Small warehouses and factories move pallets all day between goods-in, lines and dispatch, often with one person walking behind a truck. They want a driverless low-lift pallet truck that does these runs alone. A person must also be able to take it over at once, either walking with it or standing on it. It is sold from a catalogue, so it has to suit existing aisles, doors and charging docks, and find its way without anything laid in the floor.

It works indoors on level, dry concrete among people on foot, at 5 to 40 °C, and must follow ISO 3691-4 for driverless trucks. Goods beside its route, and the load it carries, may stand 1.9 m high and must not blind it.

The maker builds 300 a year. It has its own cutting, machining, welding, painting and assembly, and regional suppliers for castings, forgings, mouldings, extrusions, gears, heat treatment, hydraulics and electronics.

| Need | Target or limit |
|---|---|
| Payload | 2,000 kg, centred 600 mm from the fork heel |
| Pallet | 1,200 x 800 x 144 mm, entered from the short end; two openings 227.5 wide and 100 high, 145 apart |
| Lift | pallet at least 90 mm off the floor, within 6 s |
| Speed, loaded | at least 1.3 m/s |
| Stop from full speed, any load | within 1.5 m |
| Size when driverless | 2,200 long, 1,050 wide, 2,600 high at most |
| Turning | sweeps a radius of 2,000 mm at most |
| Mass | 700 kg at most |
| Rider | up to 90 kg |
| Supply | 48 V, 8 h of running |
| Charging dock | two contacts, 405 and 475 mm above the floor, on the left seen from the drive end; 100 A |

# The design

**What the load asks for**

With the forks down, the load wheels stand 1,520 mm behind the drive wheel and the payload's centre 1,070 mm behind it. The load wheels therefore take 19.6 kN x 1,070 / 1,520 = 13.8 kN. With the fork frame's share, that is about 7.5 kN each. The lift raises the payload and some 230 kg of frame and battery, about 22 kN.

**Design decisions**

1. **Lift the whole fork frame on links, without a mast.** A mast would carry 19.6 kN x 0.6 m = 11.8 kN m on its rollers for a lift of only 120 mm. Here two upper links and a double bell crank, all 160 mm between pivots, form a parallelogram between the front frame and the fork frame. The crank also pushes a rod in each fork, which swings a wheel lever down, so heel and tip rise together. The fork tops go from 85 to 205 mm. At least 25 mm stays free between the back wall and the battery box, so that these two don't pinch a finger.

2. **One upright cylinder.** Its 50 mm bore needs 22,000 N / 1,963 mm² = 11.2 N/mm², or 112 bar, and about 133 bar with friction in the linkage. The relief valve opens at 153 bar. A pump giving 2.8 l/min raises the forks at 24 mm/s, in 5 s, and a check valve holds them. An electric screw could give the force, but would need its own holding brake and overload protection. The cylinder stands 67 mm off the back wall, which makes 1.7 kN m at its foot. Two 12 mm ribs carry that to the wall's flanges.

3. **Forks as thin boxes.** Each is a 5 mm channel, 174 wide and 60 deep, with two 8 mm ribs inside and strips below. About 350 mm from the heel, where it bends most, a spread load gives 1.9 kN m / 26,500 mm³ = 72 MPa, and the rod's reaction adds 14 MPa. S355 yields at 355 MPa; fatigue of the welds must still be worked out.

4. **Push rods sized for buckling.** With the forks down, the wheel acts at 140 mm and the rod at 31.4 mm, so each rod pushes 7.5 x 140 / 31.4 = about 33 kN. A 40 x 25 bar, 1,057 mm between pins, buckles at about 97 kN. Two bushes on the 25 mm crank-end pin bear 26 MPa; two on the 22 mm lever-end pin bear 30 MPa. A threaded clevis levels each fork.

5. **One steered drive wheel in the middle.** Two wheels steered by speed difference would turn the truck about their own axle and drag the load wheels sideways. One wheel that steers 90 degrees each way turns it about the load wheels instead.

6. **The traction motor stands still.** It sits upright on the steering axis and only the gear case turns below it, so its cables don't twist. Spur gears of 20 and 80 teeth and a bevel pair of 6:1 give 24:1. The 1.5 kW motor gives 4.8 N m x 24 x 0.94 = 108 N m, or 940 N at the 230 mm wheel. Rolling takes about 510 N at 2,600 kg and 2 % resistance. The price is that steering through 90 degrees rolls the wheel by 7.5 mm, which the drives must correct.

7. **Steering torque.** Turning on the spot needs about 0.8 x 6,600 N x 75 mm / 4 = 99 N m. A 400 W motor with a 50:1 reducer and a 5:1 ring gives 230 N m at 72 degrees a second. A sealed 90 x 210 slewing bearing carries the gear case. A separate pinion turns an absolute encoder, so the angle is known at power-up.

8. **Five wheels on an uneven floor.** The drive unit slides on two rods 380 mm apart, pressed down by two springs. Empty, the drive wheel carries about 3.2 kN. Under load the sprung castors yield, the frame settles on the spring caps and the drive wheel gets about 6.6 kN for grip. Full braking pulls 16 N m x 24 / 0.115 m = 3.3 kN at the floor, so the bushes stand far apart in 230 mm sleeves.

9. **Eyes above the load.** A scanner on the battery box would look straight into a 1.9 m load. Two 50 x 80 x 4 posts therefore carry a head with the navigation lidar on top. Its window starts at 2,192 mm; a raised load ends at 2,005 mm. The posts stand outside the tiller's swing and also carry buttons and cables.

10. **A platform that folds.** Left down, it would make the truck 2,354 mm long, over the limit. Two gas springs fold it when the rider steps off. Two safety switches allow driverless travel only with it up. The tiller swivels 60 degrees each way for 90 at the wheel, which keeps the hands clear of the posts.

11. **Stopping without tipping.** All 16 N m at once could lift the load wheels of an empty truck with a rider. The brake therefore closes in two stages, 6 N m first. Over 300 kg on the forks, both close together. A capacitor buffer keeps controls and brake powered through a stop if the battery drops out.

12. **Battery in the fork frame.** The box that joins the forks has room for it, and the 65 kg adds only 0.6 kN to the lift. Power and signals cross between the frames in hanging loops; the hydraulic hose only runs to the cylinder, whose foot is on the front frame. Data goes up one post and lamp power up the other.

**Making 300 a year**

- Frames, forks, links and gantry: plate, tube and bar, laser cut, bent or sawn, then welded. Pivots are reamed in line after welding; plugged holes in the box let the bar through.
- Gear case: ductile iron, sand cast round one core. It is an oil room with bosses on two axes, awkward to weld tight. Machining comes from two sides.
- Lift pins: 42CrMo4, hardened and ground, running in pressed dry bushes.
- Gears: hobbed. The bevel pair is bought as a set.
- Front cover and head shells: vacuum-formed ABS with draft and round edges; 300 a year doesn't repay injection tools of this size.
- Bought: motors, drives, battery, pump, cylinder, wheels, castors, bearings, scanners, cameras and tiller head.

**Assembly and service**

1. Weld the frames, machine the guide-rod seats, paint, and press in the bushes.
2. Build the drive unit on a bench, lower it over the guide rods, then fit springs and caps.
3. Fit the control panel and its units.
4. Fit crank, rods, levers and wheels to the fork frame, then pin it to the front frame.
5. Fit the battery and the top deck with the tiller's spindle, then the prewired gantry.
6. Fit front cover, tiller stem and head, platform and bumper; level the forks and aim the floor spot lamp and the pallet camera.

Two screws under plugs release the front cover. As the tyre wears, a 2.5 mm washer comes out from under each spring cap.

**Check against the brief**

| Target | Verdict |
|---|---|
| Payload 2,000 kg | static strength met by calculation: forks 86 of 355 MPa; weld fatigue open, proof load to be tested |
| Pallet entry | met: forks 85 high and 174 wide, at least 25 mm free each side |
| Lift | time met: 5 s of 6. Height to be measured: 105 mm off the floor, but under full load the front frame settles 12 mm, which leaves about 97 mm at the heel, 7 over the limit, before squash and wear of the tyres |
| Speed | met: 125 rpm x 0.723 m / 60 = 1.5 m/s; 1.3 asked |
| Stop | to be tested; 3.3 kN on 2,600 kg gives 0.9 m, about 1.2 m with reaction time; for that the tyre must grip with 3.3 / 6.6 = 0.5; below 2.4 / 6.6 = about 0.37 the stop exceeds 1.5 m, and the speed must come down |
| Size | met: 1,945 x 910 x 2,280 mm; limit 2,200 x 1,050 x 2,600 |
| Turning | met with the platform up: 1,805 mm with forks down, 1,815 mm at most as they rise, of 2,000; missed with a rider: about 2,200 mm with the platform down. Taking 200 mm off the platform would leave 185 of its 385 mm to stand on, too little for a rider, so before the platform is released the buyer must say whether riders may step off and walk the truck through the tightest turns, platform up |
| Mass | met: about 600 kg of 700 |
| Loads 1.9 m high | met: the lidar's window starts 187 mm above a raised one |
| Rider 90 kg | to be tested; at the platform's edge the four arms reach about 160 MPa; a foot on one corner loads one pair more, which isn't worked out yet |
| 8 h at 48 V | to be tested; 5.4 kWh allows a mean of 680 W |
| Dock | met with the forks down and empty: strips at 405 and 475 mm |
| 5 to 40 °C | not shown; the heat of drives and motors under the closed cover must be calculated |
| Nothing laid in the floor | navigates by lidar; to be tested |
| ISO 3691-4 | not met until the truck detects people at the fork end; the rest to be tested |

**Trade-offs and open risks**

- The skirt hides a wedge of about 13 degrees along each flank from the scanners. The truck therefore sets off and turns about its load wheels at 0.3 m/s, with horn and line lamps on. Whether that protects people there is open: the risk assessment must show it, or the flanks need sensors.
- No safety scanner looks out over the forks, so travel in that direction must be slow and in a marked zone. People on foot can still step in there, so before release for driverless work the truck must detect them at the fork end, both with empty forks and with a load, which hides the view from the battery box. How is still open, and the model doesn't have this detection yet.
- With the forks down, the wheel levers clear the floor by only 9 mm. Floor joints and debris matter there; the buyer must still name the highest step on the route.

design.py (build123d, millimetres) builds the pieces and their assembly, and ends with product, the parts list, where each made piece names the folder of its shop programs. Its other words: bodies: what moves as one, the first standing still; joins: how the copies of a body hold; joints: a tree, each at 0 in the pose drawn; stops: copies that meet at the end of a range; loops: pins that close a linkage; couples: gears, screws, belts and cables; rolls: how it runs on the floor; springs: their two ends; cables: drawn only; order: each copy with the way it comes from, and how far; show: about six seconds of the product at work; along: threaded on before the wire is fixed; carries: the load of its use; yearly: how many are made in a year; spec: the ratings, loads, sizes and flows of such a product; drives: what moves each axis; tools: tool points with their payload; unit: two parts of one bought reducer or screw. Part 1 of 6:

FILE: design.py
"""Driverless low-lift pallet truck, 2,000 kg, with a folding platform and a sensor gantry. The drive end faces -y; the forks are raised."""
import functools
import math

from build123d import *


# ---- Front frame. Its plates are drawn about the truck's datum: on the floor, midway between the posts.
FRAME_T = 8
SKIRT_X, SKIRT_Y, SKIRT_END, SKIRT_R = 373, -305, 20, 90
SKIRT_LOW, SKIRT_TOP = 40, 295
WINDOW_X, WINDOW_Y, WINDOW_LOW = 205, -150, 99  # the scanners look out here
WALL_X, WALL_Y, WALL_FRONT, WALL_TOP, WALL_R = 365, 45, -40, 846, 12
WALL_IN = WALL_Y - FRAME_T
DECK_LOW, DECK_TOP, DECK_IN, WELL_R = 155, 175, 80, 156
RAIL_TOP, TOP_DECK_T = 858, 8
TOP_DECK_Z = RAIL_TOP + TOP_DECK_T
DECK_SCREWS = [(x, y) for x in (-200, -70, 70, 200) for y in (-22, 26)]
STOP_AT, KEY_AT = (262, 0), (-305, 0)
HORN_Z, HORN_D, CENTRE_T = 198, 27, 10
CASTOR_X, CASTOR_Y, CASTOR_D, CASTOR_W, CASTOR_TRAIL = 270, -100, 100, 50, 32
CASTOR_HOLES = [(u, v) for u in (-30, 30) for v in (-38, 38)]
CASTOR_ARM, CASTOR_TRAVEL, CASTOR_STOP_R, CASTOR_PIVOT_D, CASTOR_STOP_D = 80, 24, 24, 14, 10
CASTOR_SPRING_AT, CASTOR_SPRING_Z, CASTOR_SPRING_D, CASTOR_WIRE = (53, 2), (40, 114), 40, 6
WALL_RIB_X, WALL_RIB_MIDDLE, WALL_RIB_DEEP, WALL_RIB_END, WALL_RIB_T, WALL_RIB_Z = 345, 60, 64, 20, 12, (84, 330)
SCANNER_X, SCANNER_Y, SCANNER_W, SCANNER_LOW = 342, -274, 80, 101
SCANNER_HOLES, SCANNER_WAY, SCANNER_WAY_D, EDGE_WAY, EDGE_WAY_D = [(-20, 24), (20, 24)], (293, -225), 22, (-195, 66), 10
BUMPER_X, BUMPER_Y, BUMPER_R, BUMPER_LOW, BUMPER_TOP, BUMPER_T = 377, -345, 56, 40, 92, 4
EDGE_DEEP, STRAP_X, STRAP_T, STRAP_TOP = 30, 197, 6, 125
BUMPER_SCREWS = [(x, 111) for x in (-180, 0, 180)]
GUARD_Z, GUARD_H, GUARD_T = 178, 40, 4
GUARD_PATH = [(198, SKIRT_Y - GUARD_T), (283, SKIRT_Y - GUARD_T, 5), (312, -343, 5), (372, -343, 5), (400, -315, 5), (400, -225, 5), (SKIRT_X + GUARD_T, -195, 5), (SKIRT_X + GUARD_T, -152)]
GUARD_FRONT_X, GUARD_SIDE_Y = (222, 258), -170
SILL_X, SILL_Y, SILL_R, SILL_T, SILL_IN, SILL_BACK = 400, -362, 70, 3, 225, -160

# ---- Cover and platform
COVER_X, COVER_Y, COVER_BACK, COVER_TOP, COVER_T = 372, -301, -42, 875, 3.5
COVER_LEAN, COVER_SLOPE, DRAFT, COVER_CORNER, COVER_CROWN = 4, 10, 2, 90, 55
PLATEAU_R, PLATEAU_FLARE = 78, 35
RECESS_Y, RECESS_GAP, NECK_NOTCH = -258, 9, 90
FORMED_EDGE, SHELL_GAP = 7, 0.5  # edge radius and seam of the formed shells
CAP_X, CAP_Y, CAP_D, CAP_SPIGOT = 270, -185, 60, 20
CAP_SEAT, CAP_BRACKET_W, CAP_BRACKET_T, CAP_BRACKET_LAP = 24, 44, 8, 30
CAP_TOP, CAP_BORE, CAP_FLOOR, CAP_PLUG, CAP_PLUG_GRIP = CAP_SEAT + 12, 15, 15, (18, 1, 8), 0.08  # plug: head, its height, shank
COVER_LUG_Y, COVER_LUG = -100, (40, 50)
HINGE_Y, HINGE_Z, HINGE_PIN, ACCESS_D = -282, 228, 16, 22
SLOT_IN, SLOT_OUT = 90, 152
SLOT_MID = (SLOT_IN + SLOT_OUT) / 2
ARM_HALF, ARM_TAIL, ARM_PITCH, HINGE_LUG_BACK, HINGE_LUG_TOP = 15, 47, 52, 33, 95
INNER_ARM_TAIL = 30  # ends within the hinge lug, clear of the gear case as it steers
STOP_BAR_W, STOP_BAR_T, STOP_BAR_H = 12, 10, 35
PLATFORM_X, PLATFORM_LOW, PLATFORM_TOP, PLATFORM_R_LOW, PLATFORM_R_TOP = 228, 345, 730, 55, 80
PLATFORM_T, PLATFORM_DEEP, TAB_LOW = 3, 20, 300
PLATFORM_Y = HINGE_Y - ARM_HALF  # back of the front skin
HAND_SLOT, HAND_SLOT_Z = (104, 32), 682
# The platform's gas springs and switches: (y, z) from the hinge
LIFTER_X, LIFTER_FOOT, LIFTER_TOP, LIFTER_STROKE = 130, (5, -31), (65, 170), 45
BALL_D, BALL_THREAD, STRUT_LUG_BACK = 10, 8, 60
PLATFORM_SWITCHES, PLATFORM_SWITCH_D, PLATFORM_SWITCH_L = [(8, 70), (41, 6)], 12, 45  # up, down; M12 x 1, each 18 or more from the stop bar
SWITCH_RECESS, SWITCH_SINK = (24, 2), 0.5  # their faces stand free in a recess of the lug, just behind its side, where the arm can't rub them

# ---- Drive and steering, drawn about the steering axis, heights from the floor
STEER_Y, WHEEL_D, WHEEL_W = -120, 230, 75
AXLE_Z = WHEEL_D / 2
WHEEL_PCD, WHEEL_SCREWS, WHEEL_FACE, WHEEL_WEB = 80, 5, -2, 13
SPUR_MODULE, MOTOR_TEETH, SPUR_TEETH, SPUR_LOW, SPUR_W = 1.5, 20, 80, 254, 20
SPUR_X = SPUR_MODULE * (MOTOR_TEETH + SPUR_TEETH) / 2
BEVEL_RATIO, CROWN_R, CROWN_IN, CROWN_HUB, CROWN_BACK = 6, 63, 45, 50, 100
PAN_LOW, PAN_FLOOR, PAN_TOP, PAN_R, PAN_ROOM, PAN_NOSE, PAN_BOSS = 238, 249, 280, 74, 64, 36, 11
LID_SCREWS = [(45, -65), (116, -59), (116, 59), (45, 65)]
DRUM_IN, DRUM_FACE, DRUM_R, DRUM_ROOM, DRUM_SEAT, DRUM_WALL = 38, 112, 82, 66, 68, 10
COLUMN_R, COLUMN_LOW, COLUMN_CORE, GALLERY_Y, GALLERY_D, GALLERY_BOSS, GALLERY_LOW, BREATHER_AT = 33, 172, 44, 41, 12, 13, 158, (105, 0)
BOSS_END, BOSS_R, CUP_X, CASE_DRAFT = 12, 42, 24, 1
CORED_BORE, SPOT_FACE, CUP_SPOT_FACE, DRUM_SEAT_DEEP, LID_TAP, COVER_TAP = 49, 60, 70, 10, 20, 15
CASE_COVER_PCD, CASE_COVER_SCREWS, CASE_COVER_T, CASE_RING, SHIM_T = 150, 6, 10, (132, 2.5), 0.5
PLUG_D, FILL_X, FILL_Z, FILL_FACE, DRAIN_R, DOWEL_D, DOWEL_L, DOWEL_DEEP = 10, SPUR_X + PAN_R - 2, 264, 16, 55, 6, 30, 10
B6005, B6204, T30206, T30205 = (25, 47, 12), (20, 47, 14), (30, 62, 17.25, 16, 14), (25, 52, 16.25, 15, 13)
CROWN_KEY, SPUR_KEY = (75, 45), (258, 22)  # middle, length
MOTOR_KEY_L, STEER_KEY_L, STEER_PINION_L = 16, 32, 36
WHEEL_SEAL, MOTOR_SEAL = (40, 55, 8), (35, 47, 7)
SEAL_X, SEAL_SHOULDER = 15, 51  # the wheel seal goes in from the drum, and stops here on a shoulder of this bore
CUP_ENTRY, ENTRY_ANGLE = (53, 174, 186), 30  # the relief under the lower pinion cup: bore, from, to; the cones that lead that cup and the wheel seal in
PINION_SEAT, PINION_GAP, PINION_NUT, NUT_RECESS = 188, 28, (20, 32, 6), (42, 2)  # nut: thread, outside, height
BEARING_GAP, BEARING_LIP, BLOCK_DOWEL = 32, 40, (5, 20)
BEARING_STACK = 2 * B6005[2] + BEARING_GAP
LID_TOP, RING_LOW, RING_W = 292, 302, 20
RING_MODULE, RING_TEETH, STEER_TEETH, STEER_ANGLE = 2.5, 100, 20, 45
STEER_REACH = RING_MODULE * (RING_TEETH + STEER_TEETH) / 2
SLEW_LOW, SLEW_BORE, SLEW_OD, SLEW_H, SLEW_PCI, SLEW_PCO, SLEW_HOLES = 327, 90, 210, 25, 112, 187, 8
SLEW_SEAT, CARRIER_T = 3, 15
CARRIER_LOW = SLEW_LOW + SLEW_H - SLEW_SEAT
CARRIER_TOP = CARRIER_LOW + CARRIER_T
MOTOR_NOSE, MOTOR_D, MOTOR_FLANGE, MOTOR_PCD, MOTOR_TOP, MOTOR_SHAFT = 84, 130, 170, 150, 560, 14
BRAKE_H, MOTOR_ENCODER_H = 48, 28
REDUCER_D, REDUCER_PCD, REDUCER_SHAFT, REDUCER_TOP = 62, 78, 16, 532
BLOCK_D, BLOCK_FLANGE, BLOCK_PCD, BLOCK_L, BLOCK_FLANGE_T = 60, 88, 74, 65, 8
ENCODER_D, ENCODER_H, ENCODER_LIFT, COLLAR_Z, SENSOR_SHAFT_L, ENCODER_PLAY = 66, 34, 5, 35.5, 110, 0.04
COUPLING_T, COUPLING_W, COUPLING_SCREW_Z = 0.4, 10, 60.5
SENSOR_LOW, SENSOR_W = RING_LOW + 4 - CARRIER_TOP, 12
GUIDE_X, GUIDE_D, GUIDE_STEP, GUIDE_FILLET, GUIDE_THREAD, GUIDE_SHANK, GUIDE_TAP, TOMMY_D = 190, 30, 191, 2, 20, 47, 50, 8
GUIDE_COLLAR, GUIDE_PILOT, GUIDE_PILOT_L, GUIDE_RELIEF, GUIDE_WASHER = 48, 22, 14, (16.4, 5), (37, 21, 3)  # relief: diameter, width
GUIDE_SEAT_D, GUIDE_SEAT_DEEP = 54, 1  # bare spot faces on both sides of the side decks
GUIDE_SEAT = DECK_TOP - GUIDE_SEAT_DEEP
SLEEVE_D, SLEEVE_WALL, SLEEVE_L, BUSH_SINK, DROOP, BUMP = 46, 7, 230, 3, 20, 12
SPRING_D, SPRING_WIRE, SPRING_COILS, SPRING_FREE, SPRING_SEAT = 70, 8, 7, 180, 494
WEAR_WASHER, WEAR_WASHERS = (24, 13, 2.5), 2  # one is taken from under each spring cap for every 2.5 that the tyre wears
GUIDE_TOP = SPRING_SEAT - WEAR_WASHERS * WEAR_WASHER[2]

# ---- Fork frame, drawn lowered and placed LIFT higher
LIFT = 120
BOX_X, BOX_FRONT, HEEL_Y, BOX_LOW, BOX_TOP, BOX_REAR_TOP, BOX_KNEE = 380, 72, 350, 35, 808, 770, 190  # 25 stay free between the frames, so that no finger is pinched
BOX_IN = HEEL_Y - FRAME_T
FLOOR_Y, FLOOR_Z, FLOOR_T, FLOOR_BEAM_H = 178, 154, 10, 140
BEAM_W, BEAM_H, BEAM_WALL = 80, 80, 6
LID_T, LID_FLANGE = 2, 70
LID_TOP_SCREWS, LID_REAR_SCREWS = [(x, BOX_FRONT + BEAM_W / 2) for x in (-300, 300)], [(-300, 748), (300, 748)]
FORK_X, FORK_W, FORK_H, FORK_T, FORK_R, FORK_TOP, FORK_L = 188, 174, 60, 5, 10, 85, 1220
TIP_Y, NOSE_L, NOSE_X, NOSE_LOW = HEEL_Y + FORK_L, 110, 32, 35
FORK_UNDER = FORK_TOP - FORK_T
RIB_GAP, RIB_T, FORK_STRIP_START, FORK_STRIP_END = 126, 8, 305, 1200
BATTERY_X, BATTERY_Y, BATTERY_DEEP, BATTERY_H, BATTERY_FOOT = 250, 264, 148, 590, 262
BATTERY_SCREWS = [(x, BATTERY_Y + v) for x in (-BATTERY_FOOT, BATTERY_FOOT) for v in (-45, 45)]
CHARGE_Y, CHARGE_Z, CHARGE_SIZE, CHARGE_POLE, CHARGE_WAY_Y = 235, 440, (180, 120), 35, 178
CHARGE_SCREWS = [(CHARGE_Y - 78, CHARGE_Z), (CHARGE_Y + 78, CHARGE_Z)]
LOAD_SENSOR_Z, SWITCH_X, SWITCH_Y, FLAG_Z = 115, -320, BOX_FRONT - 5, 380
LINE_HOLE_D, LEVER_WINDOW = 32, (126, 70)

# ---- Lift linkage: (y, z) of its pivots with the forks raised
LINK_L, LINK_T, LINK_EYE, LINK_PIN, LUG_T, LUG_REACH, LUG_BASE = 160, 25, 24, 20, 12, 33, 64
LINK_ANGLE = math.degrees(math.asin(LIFT / 2 / LINK_L))
LINK_SPAN = LINK_L * math.cos(math.radians(LINK_ANGLE))
LINK_FLOAT, LINK_SHIM = 4, (28, 20.1, 1.5)  # room for the scatter of plate and welding; shims take it up at the back wall
LUG_PITCH = LINK_T + LINK_FLOAT + LUG_T
LOW_PIVOT, TOP_PIVOT, LINK_X = (WALL_Y + LUG_REACH, 156), (WALL_Y + LUG_REACH, 600), 315
CRANK_PIVOT = (LOW_PIVOT[0] + LINK_SPAN, LOW_PIVOT[1] + LIFT / 2)
STAY_PIVOT = (TOP_PIVOT[0] + LINK_SPAN, TOP_PIVOT[1] + LIFT / 2)
CRANK_ARM, CRANK_LEAD, CRANK_PIN, CRANK_HUB, HUB_L, TORQUE_TUBE, TORQUE_WALL = 50, 29, 30, 44, 124, 42, 5
LEVER_PIVOT, LEVER_L, LEVER_ARM, LEVER_LEAD, LEVER_HUB, LEVER_T = (1260, 30 + LIFT), 140, 35, 22, 30, 12
ROLLER_D, ROLLER_W = 80, 93
LEVER_ANGLE = math.degrees(math.asin((LEVER_PIVOT[1] - ROLLER_D / 2) / LEVER_L))
ROD_BAR, ROD_SPIGOT, ROD_PIN, ROD_THREAD, ROD_HEAD_D, ROD_HEAD_L, ROD_COPE, ROD_EYE = (40, 25), (15, 20), 22, 22, 36, 98, 14, 17
CLEVIS_PIN, CLEVIS_BOSS_D, CLEVIS_BOSS_L, CLEVIS_EYE = 25, 36, 50, 21
CLEVIS_GAP, CLEVIS_T, CLEVIS_THROAT, CLEVIS_NUT_L, CLEVIS_NUT_H, LOCK_NUT_H, ROD_START = CLEVIS_BOSS_L + 2, 10, 80, 34, 30, 11, 145
CYLINDER_Y, CYLINDER_FOOT, CYLINDER_BORE, CYLINDER_ROD = BOX_FRONT + BEAM_W / 2, 370, 50, 30
CYLINDER_HEAD = BOX_TOP - BEAM_H - LUG_REACH + LIFT
PUMP_X, PUMP_Z, PUMP_SCREWS = 280, 410, [(250, 410), (310, 410)]

# ---- Control panel: (x, z) of each unit's middle, and its width, height and depth
PANEL_X, PANEL_Z, PANEL_T = (-335, 215), (566, 836), 8
PANEL_Y = WALL_IN - PANEL_T
PANEL_SCREWS = [(x, z) for x in (-322, 202) for z in (580, 822)]
PANEL_UNITS = {"Traction drive": (-205, 765, 170, 110, 60), "Steering drive": (-240, 620, 100, 70, 45), "Safety controller": (-15, 770, 130, 100, 50),
               "Converter": (-15, 620, 120, 60, 40), "Contactor": (140, 775, 70, 80, 60), "Fuse block": (140, 615, 100, 50, 45)}
EAR = 9  # from a unit's side to its screw
WALL_UNITS = {"Buffer": (-235, 412, 100, 70, 40)}  # on the back wall, sockets up
WALL_WAYS = {"hose": (165, 418), "power": (213, 532), "signals": (-190, 480)}
WALL_WAY_D, HEAD_WAY_D, FLOOR_WAY_D = 50, 14, 36

# ---- Tiller, drawn about its swivel axis, heights from the floor
TILLER_Y, NECK_D, NECK_TOP, BOOT_D, BOOT_H = -85, 82, 962, 130, 32
STEM_W, STEM_DEEP, STEM_T, STEM_TOP, STEM_WINDOW, STEM_END_R = 70, 60, 4, 1162, 1048, 22
TILLER_Z, TILLER_SCREW_Z = NECK_TOP + STEM_END_R, 1146
YOKE_T, YOKE_R, YOKE_GAP, SWIVEL_PIN_R, SWIVEL_PIN_HOLE = 25, 25, 11, 26, 7.97
SWIVEL = 60  # to each side, for 90 at the wheel; there the grip still clears the posts by a hand's thickness
DRAG_SPIGOT, DRAG_T, WAVE_WASHER, WAVE_H = 67.5, 4, (79, 68, 0.8), 3
STRUT_FOOT, STRUT_REACH, STRUT_PIN, STRUT_STROKE = (-16, -13), 134, 8, 32
TILT_X, TILT_D, TILT_L, TILT_GAP, TILT_SHELF, TILT_SHELF_T, CAM_NOTCH = 20, 8, 30, 1.2, 36, 6, 14
GRIP_D, GRIP_LEAN = 27, 8
GRIP_PATH = [(60, 158), (110, 153), (165, 136), (186, 104), (174, 66), (135, 38), (80, 27), (30, 24)]

# ---- Gantry and head
POST_X, POST_W, POST_DEEP, POST_WALL, POST_R, POST_LOW, POST_TOP = 390, 50, 80, 4, 8, 540, 1747
POST_SCREWS, POST_WAY, POST_WAY_D, POST_ACCESS_D = [(-8, z) for z in (580, 650, 720, 790)], (-8, 755), 25, 20
BUTTON_Z, BUTTON_D, RED_LAMP_Z = (1156, 1183, 1210), 16, 1647
LINE_LAMP_SCREWS, LINE_LAMP_WAY_D = [(-22, 1722), (22, 1722)], 10
GUSSET, GUSSET_T = (38, 50), 6
HEAD_FLOOR_T, HEAD_FLOOR_X, HEAD_FLOOR_BACK = 6, 412, 88
HEAD_FRONT, HEAD_SEAM, HEAD_BACK, HEAD_T, HEAD_EDGE, BACK_DRAFT = -140, 45, 135, 3, 14, 10
HEAD_TOP, HEAD_X, HEAD_LOW_X, HEAD_TOP_X, HEAD_SHOULDER = 2106, 440, 428, 384, 2032
HEAD_TAPER_Z, HEAD_LOW_BACK = 1850, 98
NOTCH_X, NOTCH_LOW_X, NOTCH_Z, NOTCH_Y = 150, 88, 2035, -88
HEAD_PANEL_Y, HEAD_PANEL_T, SHELF_Z, SHELF_Y, SHELF_X = 40, 6, 2088, -50, 360
FACE_SCREWS = [(-368, 1778), (368, 1778)]
BACK_SCREWS = [(x, z) for x in (-340, 340) for z in (1890, 2020)]
NOTCH_SCREWS, PILLAR_D, COLLAR_HOLE, COLLAR_T = [(-96, 2067), (96, 2067)], 16, 10, 1.5
SIDE_SCREW_Y, SIDE_SCREW_UP = (-75, 65), (8, 32)  # a pair low in each side of each shell, above the head's floor
CLEAT_L, CLEAT_H, CLEAT_T, CLEAT_TAP = 30, 42, 12, 14
STRIP = [(336, 2040, 4), (314, 2000, 20), (256, 1838, 4), (284, 1838, 8), (344, 1996, 20)]
STRIP_T, STRIP_LED, STRIP_LEAN = 5, (301, 1925), 20
CORNER_W, CORNER_DEEP, CORNER_Y = 76, 34, -92
PLATE_SIZE, PLATE_T, PLATE_Z = (150, 115), 2, 1924
SLIM_Z, DEPTH_Z, CAMERA_SCREW_X = 1840, 2068, 40
LIDAR_D, LIDAR_H, LIDAR_BASE, LIDAR_BASE_R, LIDAR_BASE_Z, LIDAR_SCREWS = 94, 110, (170, 110, 30), 20, 2140, [(-62, 0), (62, 0)]
COLUMN_D, COLUMN_SPIGOT, COLUMN_PCD, COLUMN_SINK, BASE_SCREWS = 104, 46, 30, 8, [(-42, 0), (42, 0)]
AERIAL_X, BASE_KNOB = -338, (8, 24, 18)  # knob: thread, head, height
SCREEN_X, SCREEN_Y, SCREEN_Z, SCREEN_SIZE, DISPLAY = 207, -55, 1620, (215, 200, 45), (155, 88)
DISPLAY_AT, BEZEL = (2, -10), (178, 116, 8)  # the bezel lies 1 deep
BRACKET_X, BRACKET_W, BRACKET_T, BRACKET_SCREW_Z, BRACKET_SCREW_Y, VESA = 240, 130, 4, 1690, -25, 75
BRACKET_SLOT, BRACKET_SLOT_Z = (60, 12), 1725
HANGING_AT, HANGING_SCREW_X, SCREEN_WAY = (0, -100), 22, (SCREEN_X - 60, SCREEN_Y - 15)
# Each hangs between two brackets: (x, y) of its pivot, its width, the way it looks along y, degrees down, and its cable's hole.
# The spot lights the floor 3.3 m ahead. The camera, with 30 degrees to each side of its axis, sees the floor from 0.7 m on
AIMED = {"Blue spot": ((-111, -55), 68, -1, 27, (-115, -5)), "Pallet camera": ((-72, 40), 90, 1, 40, (-60, -24))}
AIM_DROP, AIM_W, AIM_T, AIM_FOOT, AIM_FOOT_HOLES = 66, 44, 3, 24, [(-16, -14), (-16, 14)]
AIM_R, AIM_RANGE, AIM_TAP, AIM_WASHER, PALLET_CAMERA = 20, 15, 10, (11, 5.3, 1.2), (84, 70)  # clamp screw from the pivot, degrees each way; the camera's height and depth
HEAD_UNITS = {"Computer": (-170, 1900, 220, 150, 60), "Radio": (210, 2010, 110, 60, 30)}
BOARD_AT, BOARD_SIZE, BOARD_T, BOARD_STANDOFF = (210, 1880), (110, 70), 1.6, 8
BOARD_HOLES = [(u, v) for u in (-50, 50) for v in (-30, 30)]
LAMPS = ("left green", "left white", "left line", "spot", "red", "right line", "right white", "right green")
BOARD_PLUGS = {**{name: (-38.5 + 11 * k, 27) for k, name in enumerate(LAMPS)}, "supply": (36, -26), "control": (-20, -26)}

# ---- Standard parts
CLEARANCE = {3: 3.4, 4: 4.5, 5: 5.5, 6: 6.6, 8: 9, 10: 11, 12: 13.5}
COUNTERBORE = 11  # for M6
CAP_HEAD = {3: (5.5, 2.5), 4: (7, 3), 5: (8.5, 4), 6: (10, 5), 8: (13, 6), 10: (16, 8), 12: (18, 10)}  # ISO 4762: head, key
BUTTON_HEAD = {5: (9.5, 2.75, 3), 6: (10.5, 3.3, 4), 8: (14, 4.4, 5)}  # ISO 7380: head, height, key
CIRCLIP = {8: (0.8, 7.6, (3.2, 1.5, 1.2, 1.8)), 14: (1, 13.4, (3.5, 2.1, 1.7, 3.3)), 16: (1, 15.2, (3.7, 2.2, 1.7, 3.3)), 20: (1.2, 19, (4, 2.6, 2, 3.6)), 25: (1.2, 23.9, (4.4, 3, 2, 4.2)),
           30: (1.5, 28.6, (5, 3.5, 2, 4.2))}  # DIN 471: thickness, groove, (lug, back, plier hole, gap)
BORE_CIRCLIP, BORE_GROOVE = (2, 55, (6.7, 4.7, 2.5, 7.8)), 2.15  # DIN 472, 52
KEYWAY = {14: (5, 5, 2.3), 16: (5, 5, 2.3), 25: (8, 7, 3.3), 30: (8, 7, 3.3)}  # DIN 6885: width, height, depth in the hub
BUSH = {16: (18, 20, 0.6), 20: (23, 25, 1), 22: (25, 25, 1), 25: (28, 25, 1), 30: (34, 30, 1)}  # outside, length, lead-in
TAPER = {T30206: (7.5, 11.927, -100.123, 111.295), T30205: (6.3, 11.921, -82.886, 93.196)}  # roller, its lean, the cones' apex, and from there to the roller
TAPER_ANGLE, TAPER_ROLLERS = 13.856, 16
PIN_PLAY, PIN_HEAD, SEAT_GRIP, CUP_GRIP, PILOT_PLAY = 0.06, 4, 0.01, 0.05, 0.06
KEEPER_OFF, KEEPER_L = 7.5, 12  # from a lift pin's side to its keeper screw, M6, which stands in a notch of the pin's head and clamps it
PIN_SEAT, PIN_GRIP = 3, 0.04  # the pins of tiller and platform are tapped home with a drift
LEAD, BACKLASH = 0.5, 0.15
SENSOR_D, SENSOR_L, SENSOR_NUT_H = 18, 50, 4  # M18 x 1

CUT, KEEP = Mode.SUBTRACT, Mode.INTERSECT
SIDES = (-1, 1)
UP, DOWN, FRONT, REAR, LEFT, RIGHT = (0, 0, 1), (0, 0, -1), (0, -1, 0), (0, 1, 0), (-1, 0, 0), (1, 0, 0)


# ======== Sketches and features
def polar(r, degrees, about=(0, 0)):
    return about[0] + r * math.cos(math.radians(degrees)), about[1] + r * math.sin(math.radians(degrees))


def ring(pcd, count, first=0, about=(0, 0)):
    return [polar(pcd / 2, first + 360 * k / count, about) for k in range(count)]


def tan(degrees):
    return math.tan(math.radians(degrees))


def outline(*corners):
    """A face through corners (u, v), or (u, v, radius) where one is rounded."""
    spots, runs = [Vector(*c[:2]) for c in corners], []
    for k, corner in enumerate(corners):
        p = spots[k]
        if len(corner) < 3 or not corner[2]:
            runs.append((p, None, p))
            continue
        a, b = (spots[k - 1] - p).normalized(), (spots[(k + 1) % len(spots)] - p).normalized()
        half = math.acos(a.dot(b)) / 2
        back = corner[2] / math.tan(half)
        runs.append((p + a * back, p + (a + b).normalized() * corner[2] * (1 / math.sin(half) - 1), p + b * back))
    edges = []
    for (start, middle, end), following in zip(runs, runs[1:] + runs[:1]):
        if middle is not None:
            edges.append(Edge.make_three_point_arc(start, middle, end))
        if (following[0] - end).length > 1e-6:
            edges.append(Edge.make_line(end, following[0]))
    return Face(Wire(edges))


def rect(u0, u1, v0, v1, r=0):
    return outline((u0, v0, r), (u1, v0, r), (u1, v1, r), (u0, v1, r))


def pad(w, h, r=0, at=(0, 0)):
    return rect(at[0] - w / 2, at[0] + w / 2, at[1] - h / 2, at[1] + h / 2, r)


def disc(d, at=(0, 0)):
    return Face(Wire(Edge.make_circle(d / 2, Plane(origin=(*at, 0)))))


def both(corners):
    """The right half of an outline, followed by its mirror image."""
    return [*corners, *((-c[0], *c[1:]) for c in reversed(corners))]


def hull(*circles):
    """A face round circles (u, v, radius), given anticlockwise."""
    normals = [math.degrees(math.atan2(b[1] - a[1], b[0] - a[0]) - math.acos((a[2] - b[2]) / math.dist(a[:2], b[:2]))) for a, b in zip(circles, circles[1:] + circles[:1])]
    edges = []
    for k, (u, v, r) in enumerate(circles):
        first, sweep, following = normals[k - 1], (normals[k] - normals[k - 1]) % 360, circles[(k + 1) % len(circles)]
        edges.append(Edge.make_three_point_arc(*(polar(r, first + sweep * f, (u, v)) for f in (0, 0.5, 1))))
        edges.append(Edge.make_line(polar(r, normals[k], (u, v)), polar(following[2], normals[k], following[:2])))
    return Face(Wire(edges))


def inset(corners, by):
    """An anticlockwise outline, moved inward."""
    spots, moved = [Vector(*c[:2]) for c in corners], []
    for k, corner in enumerate(corners):
        a, b = (spots[k] - spots[k - 1]).normalized(), (spots[(k + 1) % len(spots)] - spots[k]).normalized()
        p = spots[k] + Vector(-a.Y - b.Y, a.X + b.X) * (by / (1 + a.dot(b)))
        moved.append((p.X, p.Y, corner[2] - math.copysign(1, a.cross(b).Z) * by if len(corner) > 2 and corner[2] else 0))
    return moved


def band(path, t):
    """The section of a bent sheet. It lies left of the path; a third number is a bend's inside radius."""
    spots, near, far = [Vector(*c[:2]) for c in path], [], []
    ways = [(b - a).normalized() for a, b in zip(spots, spots[1:])]
    for corner, p, a, b in zip(path, spots, ways[:1] + ways, ways + ways[-1:]):
        q = p + Vector(-a.Y - b.Y, a.X + b.X) * (t / (1 + a.dot(b)))
        radii = (0, 0) if len(corner) < 3 else (corner[2] + t, corner[2]) if a.cross(b).Z > 0 else (corner[2], corner[2] + t)
        near.append((p.X, p.Y, radii[0]))
        far.append((q.X, q.Y, radii[1]))
    return outline(*near, *reversed(far))


def gear(module, teeth):
    """Involute teeth, 20 degrees, one of them centred on +u."""
    pitch = module * teeth / 2
    base, root, tip = pitch * math.cos(math.radians(20)), pitch - 1.25 * module, pitch + module
    involute = lambda r: math.tan(math.acos(min(base / r, 1))) - math.acos(min(base / r, 1))
    half = lambda r: math.degrees((math.pi * module / 2 - BACKLASH) / 2 / pitch + involute(pitch) - involute(r))
    foot, edges = max(base, root), []
    for k in range(teeth):
        at = 360 * k / teeth
        for side in SIDES:
            edges.append(Edge.make_three_point_arc(*(polar(r, at + side * half(r)) for r in (foot, (2 * foot + tip) / 3 + 0.1 * module, tip))))
            if foot > root:
                edges.append(Edge.make_line(polar(root, at + side * half(foot)), polar(foot, at + side * half(foot))))
        edges.append(Edge.make_three_point_arc(*(polar(tip, at + f * half(tip)) for f in (-1, 0, 1))))
        edges.append(Edge.make_three_point_arc(polar(root, at + half(foot)), polar(root, at + 180 / teeth), polar(root, at + 360 / teeth - half(foot))))
    return Face(Wire.combine(edges, tol=1e-4)[0])


def layer(sketch, axis, start, end, mode=Mode.ADD):
    """Extrudes a face, or several, along an axis. (u, v) is (y, z) along X, (x, z) along Y and (x, y) along Z."""
    start, end = sorted((start, end))
    plane, way = {"X": (Plane.YZ.offset(start), RIGHT), "Y": (Plane.XZ.offset(-start), REAR), "Z": (Plane.XY.offset(start), UP)}[axis]
    for_all = sketch if isinstance(sketch, list) else [sketch]
    extrude([plane * face for face in for_all], amount=end - start, dir=way, mode=mode)


def drill(axis, spots, d, start, end):
    layer([disc(d, at) for at in spots], axis, start, end, CUT)


def turn(*profile, at=Location(), mode=Mode.ADD):
    """Revolves corners (radius, z) about Z; a third number is a chamfer."""
    spots, corners = [Vector(*c[:2]) for c in profile], []
    for k, corner in enumerate(profile):
        ends = [spots[k] + (other - spots[k]).normalized() * corner[2] for other in (spots[k - 1], spots[(k + 1) % len(spots)])] if len(corner) > 2 else [spots[k]]
        corners += [(p.X, p.Y) for p in ends]
    add(at * Solid.revolve(Plane.XZ * outline(*corners), 360, Axis.Z), mode=mode)


def ream(axis, spots, d, start, end, far_lead=True):
    """Holes that fit, with a lead-in at the start and, if they go through, at the end."""
    r, long, way = d / 2, abs(end - start), [math.copysign(axis == name, end - start) for name in "XYZ"]
    far = [(r, long - LEAD), (r + LEAD, long)] if far_lead else [(r, long)]
    for at in on_face(spots, start, way):
        turn((0, 0), (r + LEAD, 0), (r, LEAD), *far, (0, long), at=at, mode=CUT)


def groove(d, at, way=1):
    """Cuts a DIN 471 groove that starts at z = at."""
    t, floor, _ = CIRCLIP[d]
    turn((floor / 2, at), (d, at), (d, at + way * (t + 0.1)), (floor / 2, at + way * (t + 0.1)), mode=CUT)


def hub_keyway(d, start, end):
    w, _, deep = KEYWAY[d]
    layer(rect(-w / 2, w / 2, 0, d / 2 + deep), "Z", start, end, CUT)


def shaft_keyway(d, middle, length):
    w, h, deep = KEYWAY[d]
    layer(pad(w, length, w / 2, (0, middle)), "Y", d / 2 + deep - h - 0.2, d, CUT)


def hexagon(across_flats):
    return outline(*ring(across_flats / math.cos(math.radians(30)), 6))


def facing(at, way):
    """The place at a point whose +z points along way; along X or Y, its own +y is up."""
    return Location(Plane(origin=at, x_dir=(1, 0, 0) if way[2] else (-way[1], way[0], 0), z_dir=way))


def on_face(spots, level, way):
    """Places on a face that looks along way, at (u, v) as in layer()."""
    return [facing((level, u, v) if way[0] else (u, level, v) if way[1] else (u, v, level), way) for u, v in spots]


def sideways(x, at, angle=0):
    """The place of a link that is drawn in y and z about its pivot."""
    return Pos(x, *at) * Rot(angle, 0, 0)


def keeper(d, aim, about=(0, 0)):
    """Where the screw stands that keeps a pin from turning."""
    return polar(d / 2 + KEEPER_OFF, aim, about)


def ears(units):
    return [(x + side * (w / 2 + EAR), z) for x, z, w, _, _ in units.values() for side in SIDES]


# ---- Worked out from the sizes
ROD_FOOT = polar(CRANK_ARM, LINK_ANGLE - 90 - CRANK_LEAD, CRANK_PIVOT)
ROD_TIP = polar(LEVER_ARM, 90 + LEVER_LEAD - LEVER_ANGLE, LEVER_PIVOT)
ROLLER_AT = polar(LEVER_L, -LEVER_ANGLE, LEVER_PIVOT)
ROD_L, ROD_ANGLE = math.dist(ROD_FOOT, ROD_TIP), math.degrees(math.atan2(ROD_TIP[1] - ROD_FOOT[1], ROD_TIP[0] - ROD_FOOT[0]))
ROD_BAR_END = ROD_L - ROD_COPE
ROD_BAR_L = round(ROD_BAR_END - ROD_START)
STEER_AT, SENSE_AT = polar(STEER_REACH, 180 - STEER_ANGLE), polar(STEER_REACH, STEER_ANGLE)
CASTOR_PIVOT, CASTOR_SWING = (CASTOR_TRAIL - CASTOR_ARM, CASTOR_D / 2), math.degrees(math.asin(CASTOR_TRAVEL / CASTOR_ARM))
LIFTER_L, LIFTER_ANGLE = math.dist(LIFTER_FOOT, LIFTER_TOP), math.degrees(math.atan2(LIFTER_FOOT[0] - LIFTER_TOP[0], LIFTER_TOP[1] - LIFTER_FOOT[1]))
ARM_INSIDE = SLOT_MID + (ARM_PITCH - FRAME_T) / 2  # of the outer arm
STRUT_L, STRUT_ANGLE = math.dist(STRUT_FOOT, (0, STRUT_REACH)), math.degrees(math.atan2(STRUT_FOOT[0], STRUT_REACH - STRUT_FOOT[1]))
CAP_Z = COVER_TOP - (COVER_BACK - CAP_Y) * tan(COVER_SLOPE)
HEAD_FLOOR_Z = POST_TOP + HEAD_FLOOR_T
AIMED_WAYS = [way for *_, way in AIMED.values()]
HEAD_FLARE = math.degrees(math.atan2(HEAD_X - HEAD_LOW_X, HEAD_SHOULDER - POST_TOP))
CORNER_ANGLE = math.degrees(math.atan2(HEAD_X - HEAD_TOP_X, HEAD_TOP - HEAD_SHOULDER))
CORNER_AT = polar(-(HEAD_SEAM - CORNER_Y) * tan(DRAFT), CORNER_ANGLE, ((HEAD_X + HEAD_TOP_X) / 2, (HEAD_TOP + HEAD_SHOULDER) / 2))
CONE_X, RING_X = CUP_X + T30206[2] - T30206[3], DRUM_FACE - 4.5
SEAL_LEAD = CUP_X - SEAL_X - WHEEL_SEAL[2]
HUB_Z, NUT_Z = PINION_SEAT + 2 * T30205[3] + PINION_GAP, SPUR_LOW + SPUR_W - NUT_RECESS[1]
PINION_CUPS = (PINION_SEAT + T30205[2], HUB_Z - T30205[2])  # their backs, each on a circlip
CLIP_GROOVES = (PINION_CUPS[0] + BORE_CIRCLIP[0] - BORE_GROOVE, PINION_CUPS[1] - BORE_CIRCLIP[0])
GALLERIES = [(SPUR_X, side * GALLERY_Y) for side in SIDES]
LINE_HOLES = [(y, z - LIFT) for y, z in (CRANK_PIVOT, STAY_PIVOT, (CYLINDER_Y, CYLINDER_HEAD))]
CASE_DOWELS = [polar(SLEW_PCI / 2, side * 67.5) for side in SIDES]
FORK_STRIP_W = FORK_W / 2 - FORK_T - RIB_GAP / 2
RIB_X = [side * FORK_X + k * (RIB_GAP + RIB_T) / 2 for side in SIDES for k in SIDES]


def cap_at(side, above=0):
    """On the cover's sloping top, with +z out of it."""
    return Pos(side * CAP_X, CAP_Y, CAP_Z) * Rot(COVER_SLOPE, 0, 0) * Pos(0, 0, above)


def scanner_at(side):
    return Pos(side * SCANNER_X, SCANNER_Y) * Rot(0, 0, side * 45)


# ======== Front frame
def make_skirt():
    with BuildPart() as skirt:
        layer(band([(-SKIRT_X, SKIRT_END), (-SKIRT_X, SKIRT_Y, SKIRT_R), (SKIRT_X, SKIRT_Y, SKIRT_R), (SKIRT_X, SKIRT_END)], FRAME_T), "Z", SKIRT_LOW, SKIRT_TOP)
        layer(rect(-SLOT_OUT, SLOT_OUT, DECK_TOP, SKIRT_TOP), "Y", SKIRT_Y, 0, CUT)
        layer([rect(side * WINDOW_X, side * SKIRT_X, SKIRT_Y, WINDOW_Y) for side in SIDES], "Z", WINDOW_LOW, DECK_LOW, CUT)
        drill("X", [(HINGE_Y, HINGE_Z)], ACCESS_D, -SKIRT_X, SKIRT_X)  # the platform's pins go in here
        drill("Y", BUMPER_SCREWS + [(side * x, GUARD_Z) for side in SIDES for x in GUARD_FRONT_X], 8, SKIRT_Y, SKIRT_Y + FRAME_T)
        drill("X", [(GUARD_SIDE_Y, GUARD_Z)], 8, -SKIRT_X, SKIRT_X)
        drill("X", [EDGE_WAY], EDGE_WAY_D, -SKIRT_X, 0)
    return skirt.part


def make_back_wall():
    with BuildPart() as wall:
        layer(band([(WALL_X, WALL_FRONT), (WALL_X, WALL_Y, WALL_R), (-WALL_X, WALL_Y, WALL_R), (-WALL_X, WALL_FRONT)], FRAME_T), "Z", SKIRT_LOW, WALL_TOP)
        drill("X", POST_SCREWS, CLEARANCE[12], -WALL_X, WALL_X)
        drill("X", [POST_WAY], POST_WAY_D, -WALL_X, WALL_X)
        drill("Y", WALL_WAYS.values(), WALL_WAY_D, WALL_IN, WALL_Y)
        drill("Y", PUMP_SCREWS, CLEARANCE[10], WALL_IN, WALL_Y)
        drill("Y", PANEL_SCREWS, 6, WALL_IN, WALL_Y)
        drill("Y", ears(WALL_UNITS), 5, WALL_IN, WALL_Y)
        drill("Y", [(SWITCH_X, FLAG_Z), (SWITCH_X, FLAG_Z + LIFT)], SENSOR_D, WALL_IN, WALL_Y)
    return wall.part


def make_wall_rib():
    """Two of them take the moment of the cylinder's foot to the wall's flanges."""
    with BuildPart() as rib:
        layer(outline(*both([(WALL_RIB_X, 0), (WALL_RIB_X, WALL_RIB_END, 5), (WALL_RIB_MIDDLE, WALL_RIB_DEEP, 100)])), "Z", 0, WALL_RIB_T)
    return rib.part


def make_side_deck():
    """The right one; turned over, it is the left one. The guide rods' seats are faced and bored in the welded frame."""
    front, flange, half = SKIRT_Y + FRAME_T, WALL_X - FRAME_T, (DECK_TOP - DECK_LOW) / 2
    with BuildPart() as deck:
        layer(outline((DECK_IN, front), (WALL_X, front, SKIRT_R), (WALL_X, WALL_FRONT - 1), (flange, WALL_FRONT - 1), (flange, WALL_IN, WALL_R + 2), (DECK_IN, WALL_IN)), "Z", -half, half)
        drill("Z", [(0, STEER_Y)], 2 * WELL_R, -half, half)
        drill("Z", [(CASTOR_X + u, CASTOR_Y + v) for u, v in CASTOR_HOLES], CLEARANCE[10], -half, half)
        drill("Z", [tuple((scanner_at(1) * Pos(*at)).position)[:2] for at in SCANNER_HOLES], CLEARANCE[5], -half, half)
        for side in SIDES:
            drill("Z", [(GUIDE_X, STEER_Y)], GUIDE_SEAT_D, side * (half - GUIDE_SEAT_DEEP), side * half)
        ream("Z", [(GUIDE_X, STEER_Y)], GUIDE_PILOT, half - GUIDE_SEAT_DEEP, GUIDE_SEAT_DEEP - half)
        drill("Z", [SCANNER_WAY], SCANNER_WAY_D, -half, half)  # leads of scanner and safety edge
    return deck.part


def make_top_rail():
    with BuildPart() as rail:
        layer(outline(*both([(WALL_X, WALL_FRONT), (WALL_X, WALL_Y, WALL_R + FRAME_T)])), "Z", 0, RAIL_TOP - WALL_TOP)
        drill("Z", [STOP_AT, KEY_AT], 50, 0, RAIL_TOP - WALL_TOP)
        drill("Z", DECK_SCREWS, 8, 0, RAIL_TOP - WALL_TOP)
    return rail.part


def make_top_deck():
    """Carries the tiller on its tongue."""
    half = [(55, TILLER_Y - 55, 45), (80, WALL_FRONT, 15), (WALL_X - 1, WALL_FRONT, 3), (WALL_X - 1, WALL_Y, WALL_R + FRAME_T)]
    apex = (0, TILLER_Y + 4.1 / math.sin(math.radians(SWIVEL)))
    sector = outline(apex, *(polar(NECK_D, angle - 90, apex) for angle in (-SWIVEL, 0, SWIVEL)))
    with BuildPart() as deck:
        layer(outline(*both(half)), "Z", 0, TOP_DECK_T)
        drill("Z", [(0, TILLER_Y)], BEARING_LIP, 0, TOP_DECK_T)
        layer(disc(2 * SWIVEL_PIN_R + 10, (0, TILLER_Y)).intersect(sector).faces()[0], "Z", 0, TOP_DECK_T, CUT)  # the swivel's stop pin runs here
        drill("Z", ring(BLOCK_PCD, 4, 45, (0, TILLER_Y)), 6, 0, TOP_DECK_T)
        drill("Z", DECK_SCREWS, CLEARANCE[8], 0, TOP_DECK_T)
        drill("Z", [STOP_AT, KEY_AT], 22.3, 0, TOP_DECK_T)  # for 22 mm control devices, IEC 60947-5-1
    return deck.part


def make_cover_bracket():
    """About its tapped hole; its level end is welded under the top rail."""
    knee = (WALL_TOP - cap_at(1, -CAP_SEAT).position.Z) / math.sin(math.radians(COVER_SLOPE))
    with BuildPart() as bracket:
        layer(band([polar(CAP_BRACKET_LAP, -COVER_SLOPE, (knee, 0)), (knee, 0, CAP_BRACKET_T), (-20, 0)], CAP_BRACKET_T), "X", -CAP_BRACKET_W / 2, CAP_BRACKET_W / 2)
        drill("Z", [(0, 0)], 8, -CAP_BRACKET_T, 0)
    return bracket.part


def make_centre_plate():
    with BuildPart() as plate:
        layer(rect(-SLOT_IN, SLOT_IN, DECK_TOP, SKIRT_TOP), "Y", -CENTRE_T, 0)
        drill("Y", [(0, HORN_Z)], HORN_D, -CENTRE_T, 0)
    return plate.part


def make_cover_lug():
    """Stands inside the cover's side, and keeps it in line with the skirt."""
    with BuildPart() as lug:
        layer(pad(*COVER_LUG, 8), "X", -FRAME_T / 2, FRAME_T / 2)
    return lug.part


def make_hinge_lug():
    back, top = HINGE_LUG_BACK, HINGE_LUG_TOP
    with BuildPart() as lug:
        layer(outline((-ARM_HALF, DECK_TOP - HINGE_Z), (back, DECK_TOP - HINGE_Z), (back, top, 3), (10, top, 5), (-ARM_HALF, 60)), "X", -FRAME_T / 2, FRAME_T / 2)
        ream("X", [(0, 0)], HINGE_PIN, -FRAME_T / 2, FRAME_T / 2)
    return lug.part


def make_strut_lug():
    """The hinge's outer lug. Its horn holds the gas spring; the left one carries the platform's switches."""
    foot, top, (y, z) = DECK_TOP - HINGE_Z, HINGE_LUG_TOP, LIFTER_TOP
    with BuildPart() as lug:
        layer(outline((-ARM_HALF, foot), (STRUT_LUG_BACK, foot), (STRUT_LUG_BACK, 20, 40), (y + 15, z + 12, 10), (y - 11, z + 12, 10), (30, top, 8), (10, top, 5), (-ARM_HALF, 70, 10)), "X", -FRAME_T / 2, FRAME_T / 2)
        ream("X", [(0, 0)], HINGE_PIN, -FRAME_T / 2, FRAME_T / 2)
        drill("X", [LIFTER_TOP], BALL_THREAD, -FRAME_T, FRAME_T)
        drill("X", PLATFORM_SWITCHES, PLATFORM_SWITCH_D, -FRAME_T, FRAME_T)
        drill("X", PLATFORM_SWITCHES, SWITCH_RECESS[0], FRAME_T / 2 - SWITCH_RECESS[1], FRAME_T)
    return lug.part


def make_stop_bar():
    """One on each lug. A platform arm meets its front when up, and the arm's tail its underside when down."""
    with BuildPart() as bar:
        layer(pad(STOP_BAR_T, STOP_BAR_H), "X", -STOP_BAR_W / 2, STOP_BAR_W / 2)
    return bar.part


def lug_holes():
    ream("X", [(0, 0)], LINK_PIN, -LUG_T / 2, LUG_T / 2)
    drill("X", [keeper(LINK_PIN, 180)], 6, -LUG_T, LUG_T)


def lug_plate(reach, half):
    """A lug about its pin, with its foot at y = -reach."""
    with BuildPart() as lug:
        layer(outline((-reach, -half), (-reach + 8, -half), (LINK_EYE - 2, -LINK_EYE + 2, 18), (LINK_EYE - 2, LINK_EYE - 2, 18), (-reach + 8, half), (-reach, half)), "X", -LUG_T / 2, LUG_T / 2)
        lug_holes()
    return lug.part


def make_link_lug():
    return lug_plate(LUG_REACH, LUG_BASE / 2)


def make_cylinder_lug():
    """Stands on the wall's lower rib, and is notched over the upper one."""
    wall, eye, (low, high) = WALL_Y - CYLINDER_Y, LINK_EYE - 2, [z - CYLINDER_FOOT for z in WALL_RIB_Z]
    with BuildPart() as lug:
        layer(outline((wall, low + WALL_RIB_T), (wall + 55, low + WALL_RIB_T), (eye, high, 50), (eye, eye, 18), (wall + 8, LINK_EYE), (wall, LINK_EYE)), "X", -LUG_T / 2, LUG_T / 2)
        layer(rect(wall, wall + WALL_RIB_DEEP, high - 0.3, high + WALL_RIB_T + 0.3), "X", -LUG_T, LUG_T, CUT)
        lug_holes()
    return lug.part


def make_link_stay():
    return lug_plate(round(BOX_IN - STAY_PIVOT[0], 1), 50)


def bumper_path(out=0):
    x, y, r = BUMPER_X + out, BUMPER_Y - out, BUMPER_R + out
    return [(-x, WINDOW_Y), (-x, y, r), (x, y, r), (x, WINDOW_Y)]


def make_bumper_rail():
    with BuildPart() as rail:
        layer(band(bumper_path(), BUMPER_T), "Z", BUMPER_LOW + 2, BUMPER_TOP)
        drill("X", [EDGE_WAY], EDGE_WAY_D + 6, -BUMPER_X, 0)
    return rail.part


def make_bumper_plate():
    lip = 12
    inner = both([(SKIRT_X + 0.5, SKIRT_Y, SKIRT_R + FRAME_T), (SKIRT_X + 0.5, WINDOW_Y)])
    with BuildPart() as plate:
        layer(outline((BUMPER_X + lip, WINDOW_Y, 6), (BUMPER_X + lip, BUMPER_Y - lip, BUMPER_R + BUMPER_T + lip), (-BUMPER_X - lip, BUMPER_Y - lip, BUMPER_R + BUMPER_T + lip), (-BUMPER_X - lip, WINDOW_Y, 6),
                      inner[2], inner[3], inner[0], inner[1]), "Z", 0, BUMPER_T)
    return plate.part

def make_scanner_sill():
    """Lies on the bumper's corner, under the scanner. The right one; turned over, it is the left one."""
    x, y = SKIRT_X + 0.5, SKIRT_Y
    with BuildPart() as sill:
        layer(outline((SILL_IN, y), (SILL_IN + 25, SILL_Y, 20), (SILL_X, SILL_Y, SILL_R), (SILL_X, SILL_BACK - 30, 20), (x + 8, SILL_BACK, 4), (x, SILL_BACK), (x, y, SKIRT_R + FRAME_T)), "Z", -SILL_T / 2, SILL_T / 2)
    return sill.part


def make_bumper_strap():
    with BuildPart() as strap:
        layer(outline(*both([(STRAP_X, BUMPER_TOP + BUMPER_T), (STRAP_X, STRAP_TOP, 6)])), "Y", -STRAP_T, 0)
        drill("Y", BUMPER_SCREWS, CLEARANCE[8], -STRAP_T, 0)
    return strap.part


def make_safety_edge():
    with BuildPart() as edge:
        path = [(*c[:2], BUMPER_R + BUMPER_T) if len(c) > 2 else c for c in bumper_path(EDGE_DEEP)]
        layer(band(path, EDGE_DEEP), "Z", BUMPER_LOW, BUMPER_TOP - 1)
        outer = [e for e in edge.edges() if e.length > 55 and (abs(e.center().X) > BUMPER_X + 1 or e.center().Y < BUMPER_Y - 1)]
        fillet(outer, 18)
    return edge.part


def make_scanner_guard():
    """The right one; turned over, it is the left one."""
    with BuildPart() as guard:
        layer(band(GUARD_PATH, GUARD_T), "Z", -GUARD_H / 2, GUARD_H / 2)
        drill("Y", [(x, 0) for x in GUARD_FRONT_X], CLEARANCE[8], SKIRT_Y - GUARD_T, SKIRT_Y)
        drill("X", [(GUARD_SIDE_Y, 0)], CLEARANCE[8], SKIRT_X, SKIRT_X + GUARD_T)
    return guard.part


def make_guard_cap():
    with BuildPart() as cap:
        layer(outline((GUARD_PATH[1][0] - 10, SKIRT_Y - GUARD_T), GUARD_PATH[1], *((u, v, r + GUARD_T) for u, v, r in GUARD_PATH[2:6]), GUARD_PATH[6], (SKIRT_X + GUARD_T, -185), (SKIRT_X + 0.5, -185),
                      (SKIRT_X + 0.5, SKIRT_Y - 0.5, SKIRT_R + FRAME_T), (GUARD_PATH[1][0] - 10, SKIRT_Y - 0.5)), "Z", -GUARD_T / 2, GUARD_T / 2)
    return cap.part


def make_control_panel():
    with BuildPart() as panel:
        layer(rect(*PANEL_X, *PANEL_Z, 6), "Y", -PANEL_T, 0)
        drill("Y", PANEL_SCREWS, CLEARANCE[6], -PANEL_T, 0)
        drill("Y", ears(PANEL_UNITS), 5, -PANEL_T, 0)
    return panel.part


# ======== Cover and platform
def platform_outline(grow=0):
    return both([(PLATFORM_X + grow, PLATFORM_LOW - grow, PLATFORM_R_LOW + grow), (PLATFORM_X + grow, PLATFORM_TOP + grow, PLATFORM_R_TOP + grow)])


def drafted(corners, y, start, end, degrees):
    """A solid along Y that has the anticlockwise outline at y and narrows toward +y (toward -y, if degrees is negative)."""
    return Solid.make_loft([Plane.XZ.offset(-at) * outline(*inset(corners, (at - y) * tan(degrees))).outer_wire() for at in (start, end)], ruled=True)


def plateau(wall, back):
    """The level seat round the tiller, on the cover's sloping top."""
    def rim(down):
        r = PLATEAU_R + down / tan(PLATEAU_FLARE) - wall / 3
        return Plane.XY.offset(-wall - down) * outline(*both([(r, TILLER_Y - COVER_BACK - r, r - 8), (r + 12, 20)])).outer_wire()
    seat = Pos(0, COVER_BACK, COVER_TOP + 0.5) * Rot(DRAFT, 0, 0) * Solid.make_loft([rim(0), rim(26)], ruled=True)
    return seat.split(Plane.XZ.offset(-back), Keep.TOP)


@functools.cache
def cover_body(wall=0.0, low=SKIRT_TOP, back=COVER_BACK):
    """All that the front cover encloses, or the room behind a wall of that thickness."""
    top = lambda y: COVER_TOP - wall / math.cos(math.radians(COVER_SLOPE)) - (COVER_BACK - y) * tan(COVER_SLOPE)
    front = lambda z: COVER_Y + wall + (z - SKIRT_TOP) * tan(COVER_LEAN)
    side = lambda y: COVER_X - wall - (COVER_BACK - y) * tan(DRAFT)
    brow = front(top(front(COVER_TOP)))
    with BuildPart() as body:
        layer(outline((front(low), low), (back, low), (back, top(back)), (brow, top(brow))), "X", -COVER_X - 10, COVER_X + 10)
        layer(outline(*both([(side(-400), -400), (side(back), back)])), "Z", low, COVER_TOP + 10, KEEP)
        fillet([e for e in body.edges() if e.length > 500 and e.center().Y < -200 and abs(e.center().X) > 300], COVER_CORNER - wall)
        fillet([e for e in body.edges() if e.bounding_box().min.Z > COVER_TOP - 70 and e.center().Y < back - 1], COVER_CROWN - wall)
        add(plateau(wall, back))
        add(drafted(platform_outline(RECESS_GAP + wall), RECESS_Y, COVER_Y - 20, RECESS_Y + wall, 2 * DRAFT), mode=CUT)
        fillet([e for e in body.edges() if abs(e.center().Y - RECESS_Y - wall) < 1e-3 and e.bounding_box().size.Y < 1e-3], 4 + wall)
        face = next(f for f in body.faces() if f.inner_wires() and f.center().Y < RECESS_Y)
        fillet(face.inner_wires()[0].edges(), FORMED_EDGE - wall)
    return body.part


def arm_slot(side):
    return rect(side * (SLOT_IN - 2), side * (SLOT_OUT + 2), SKIRT_TOP - 20, PLATFORM_LOW + 5, 7)


def neck_notch():
    r = NECK_NOTCH / 2
    return outline(*both([(r, TILLER_Y - r, r), (r, COVER_BACK + 15, 7)]))


def make_front_cover():
    with BuildPart() as cover:
        add(cover_body(low=SKIRT_TOP + SHELL_GAP))
        add(cover_body(COVER_T, SKIRT_TOP - 5, COVER_BACK + 5), mode=CUT)
        layer([arm_slot(side) for side in SIDES], "Y", COVER_Y - 5, RECESS_Y + 10, CUT)
        layer(neck_notch(), "Z", RAIL_TOP, COVER_TOP + 2, CUT)
        with Locations([cap_at(side) for side in SIDES]):
            Cylinder((CAP_SPIGOT + 1) / 2, 4 * COVER_T, mode=CUT)
    return cover.part
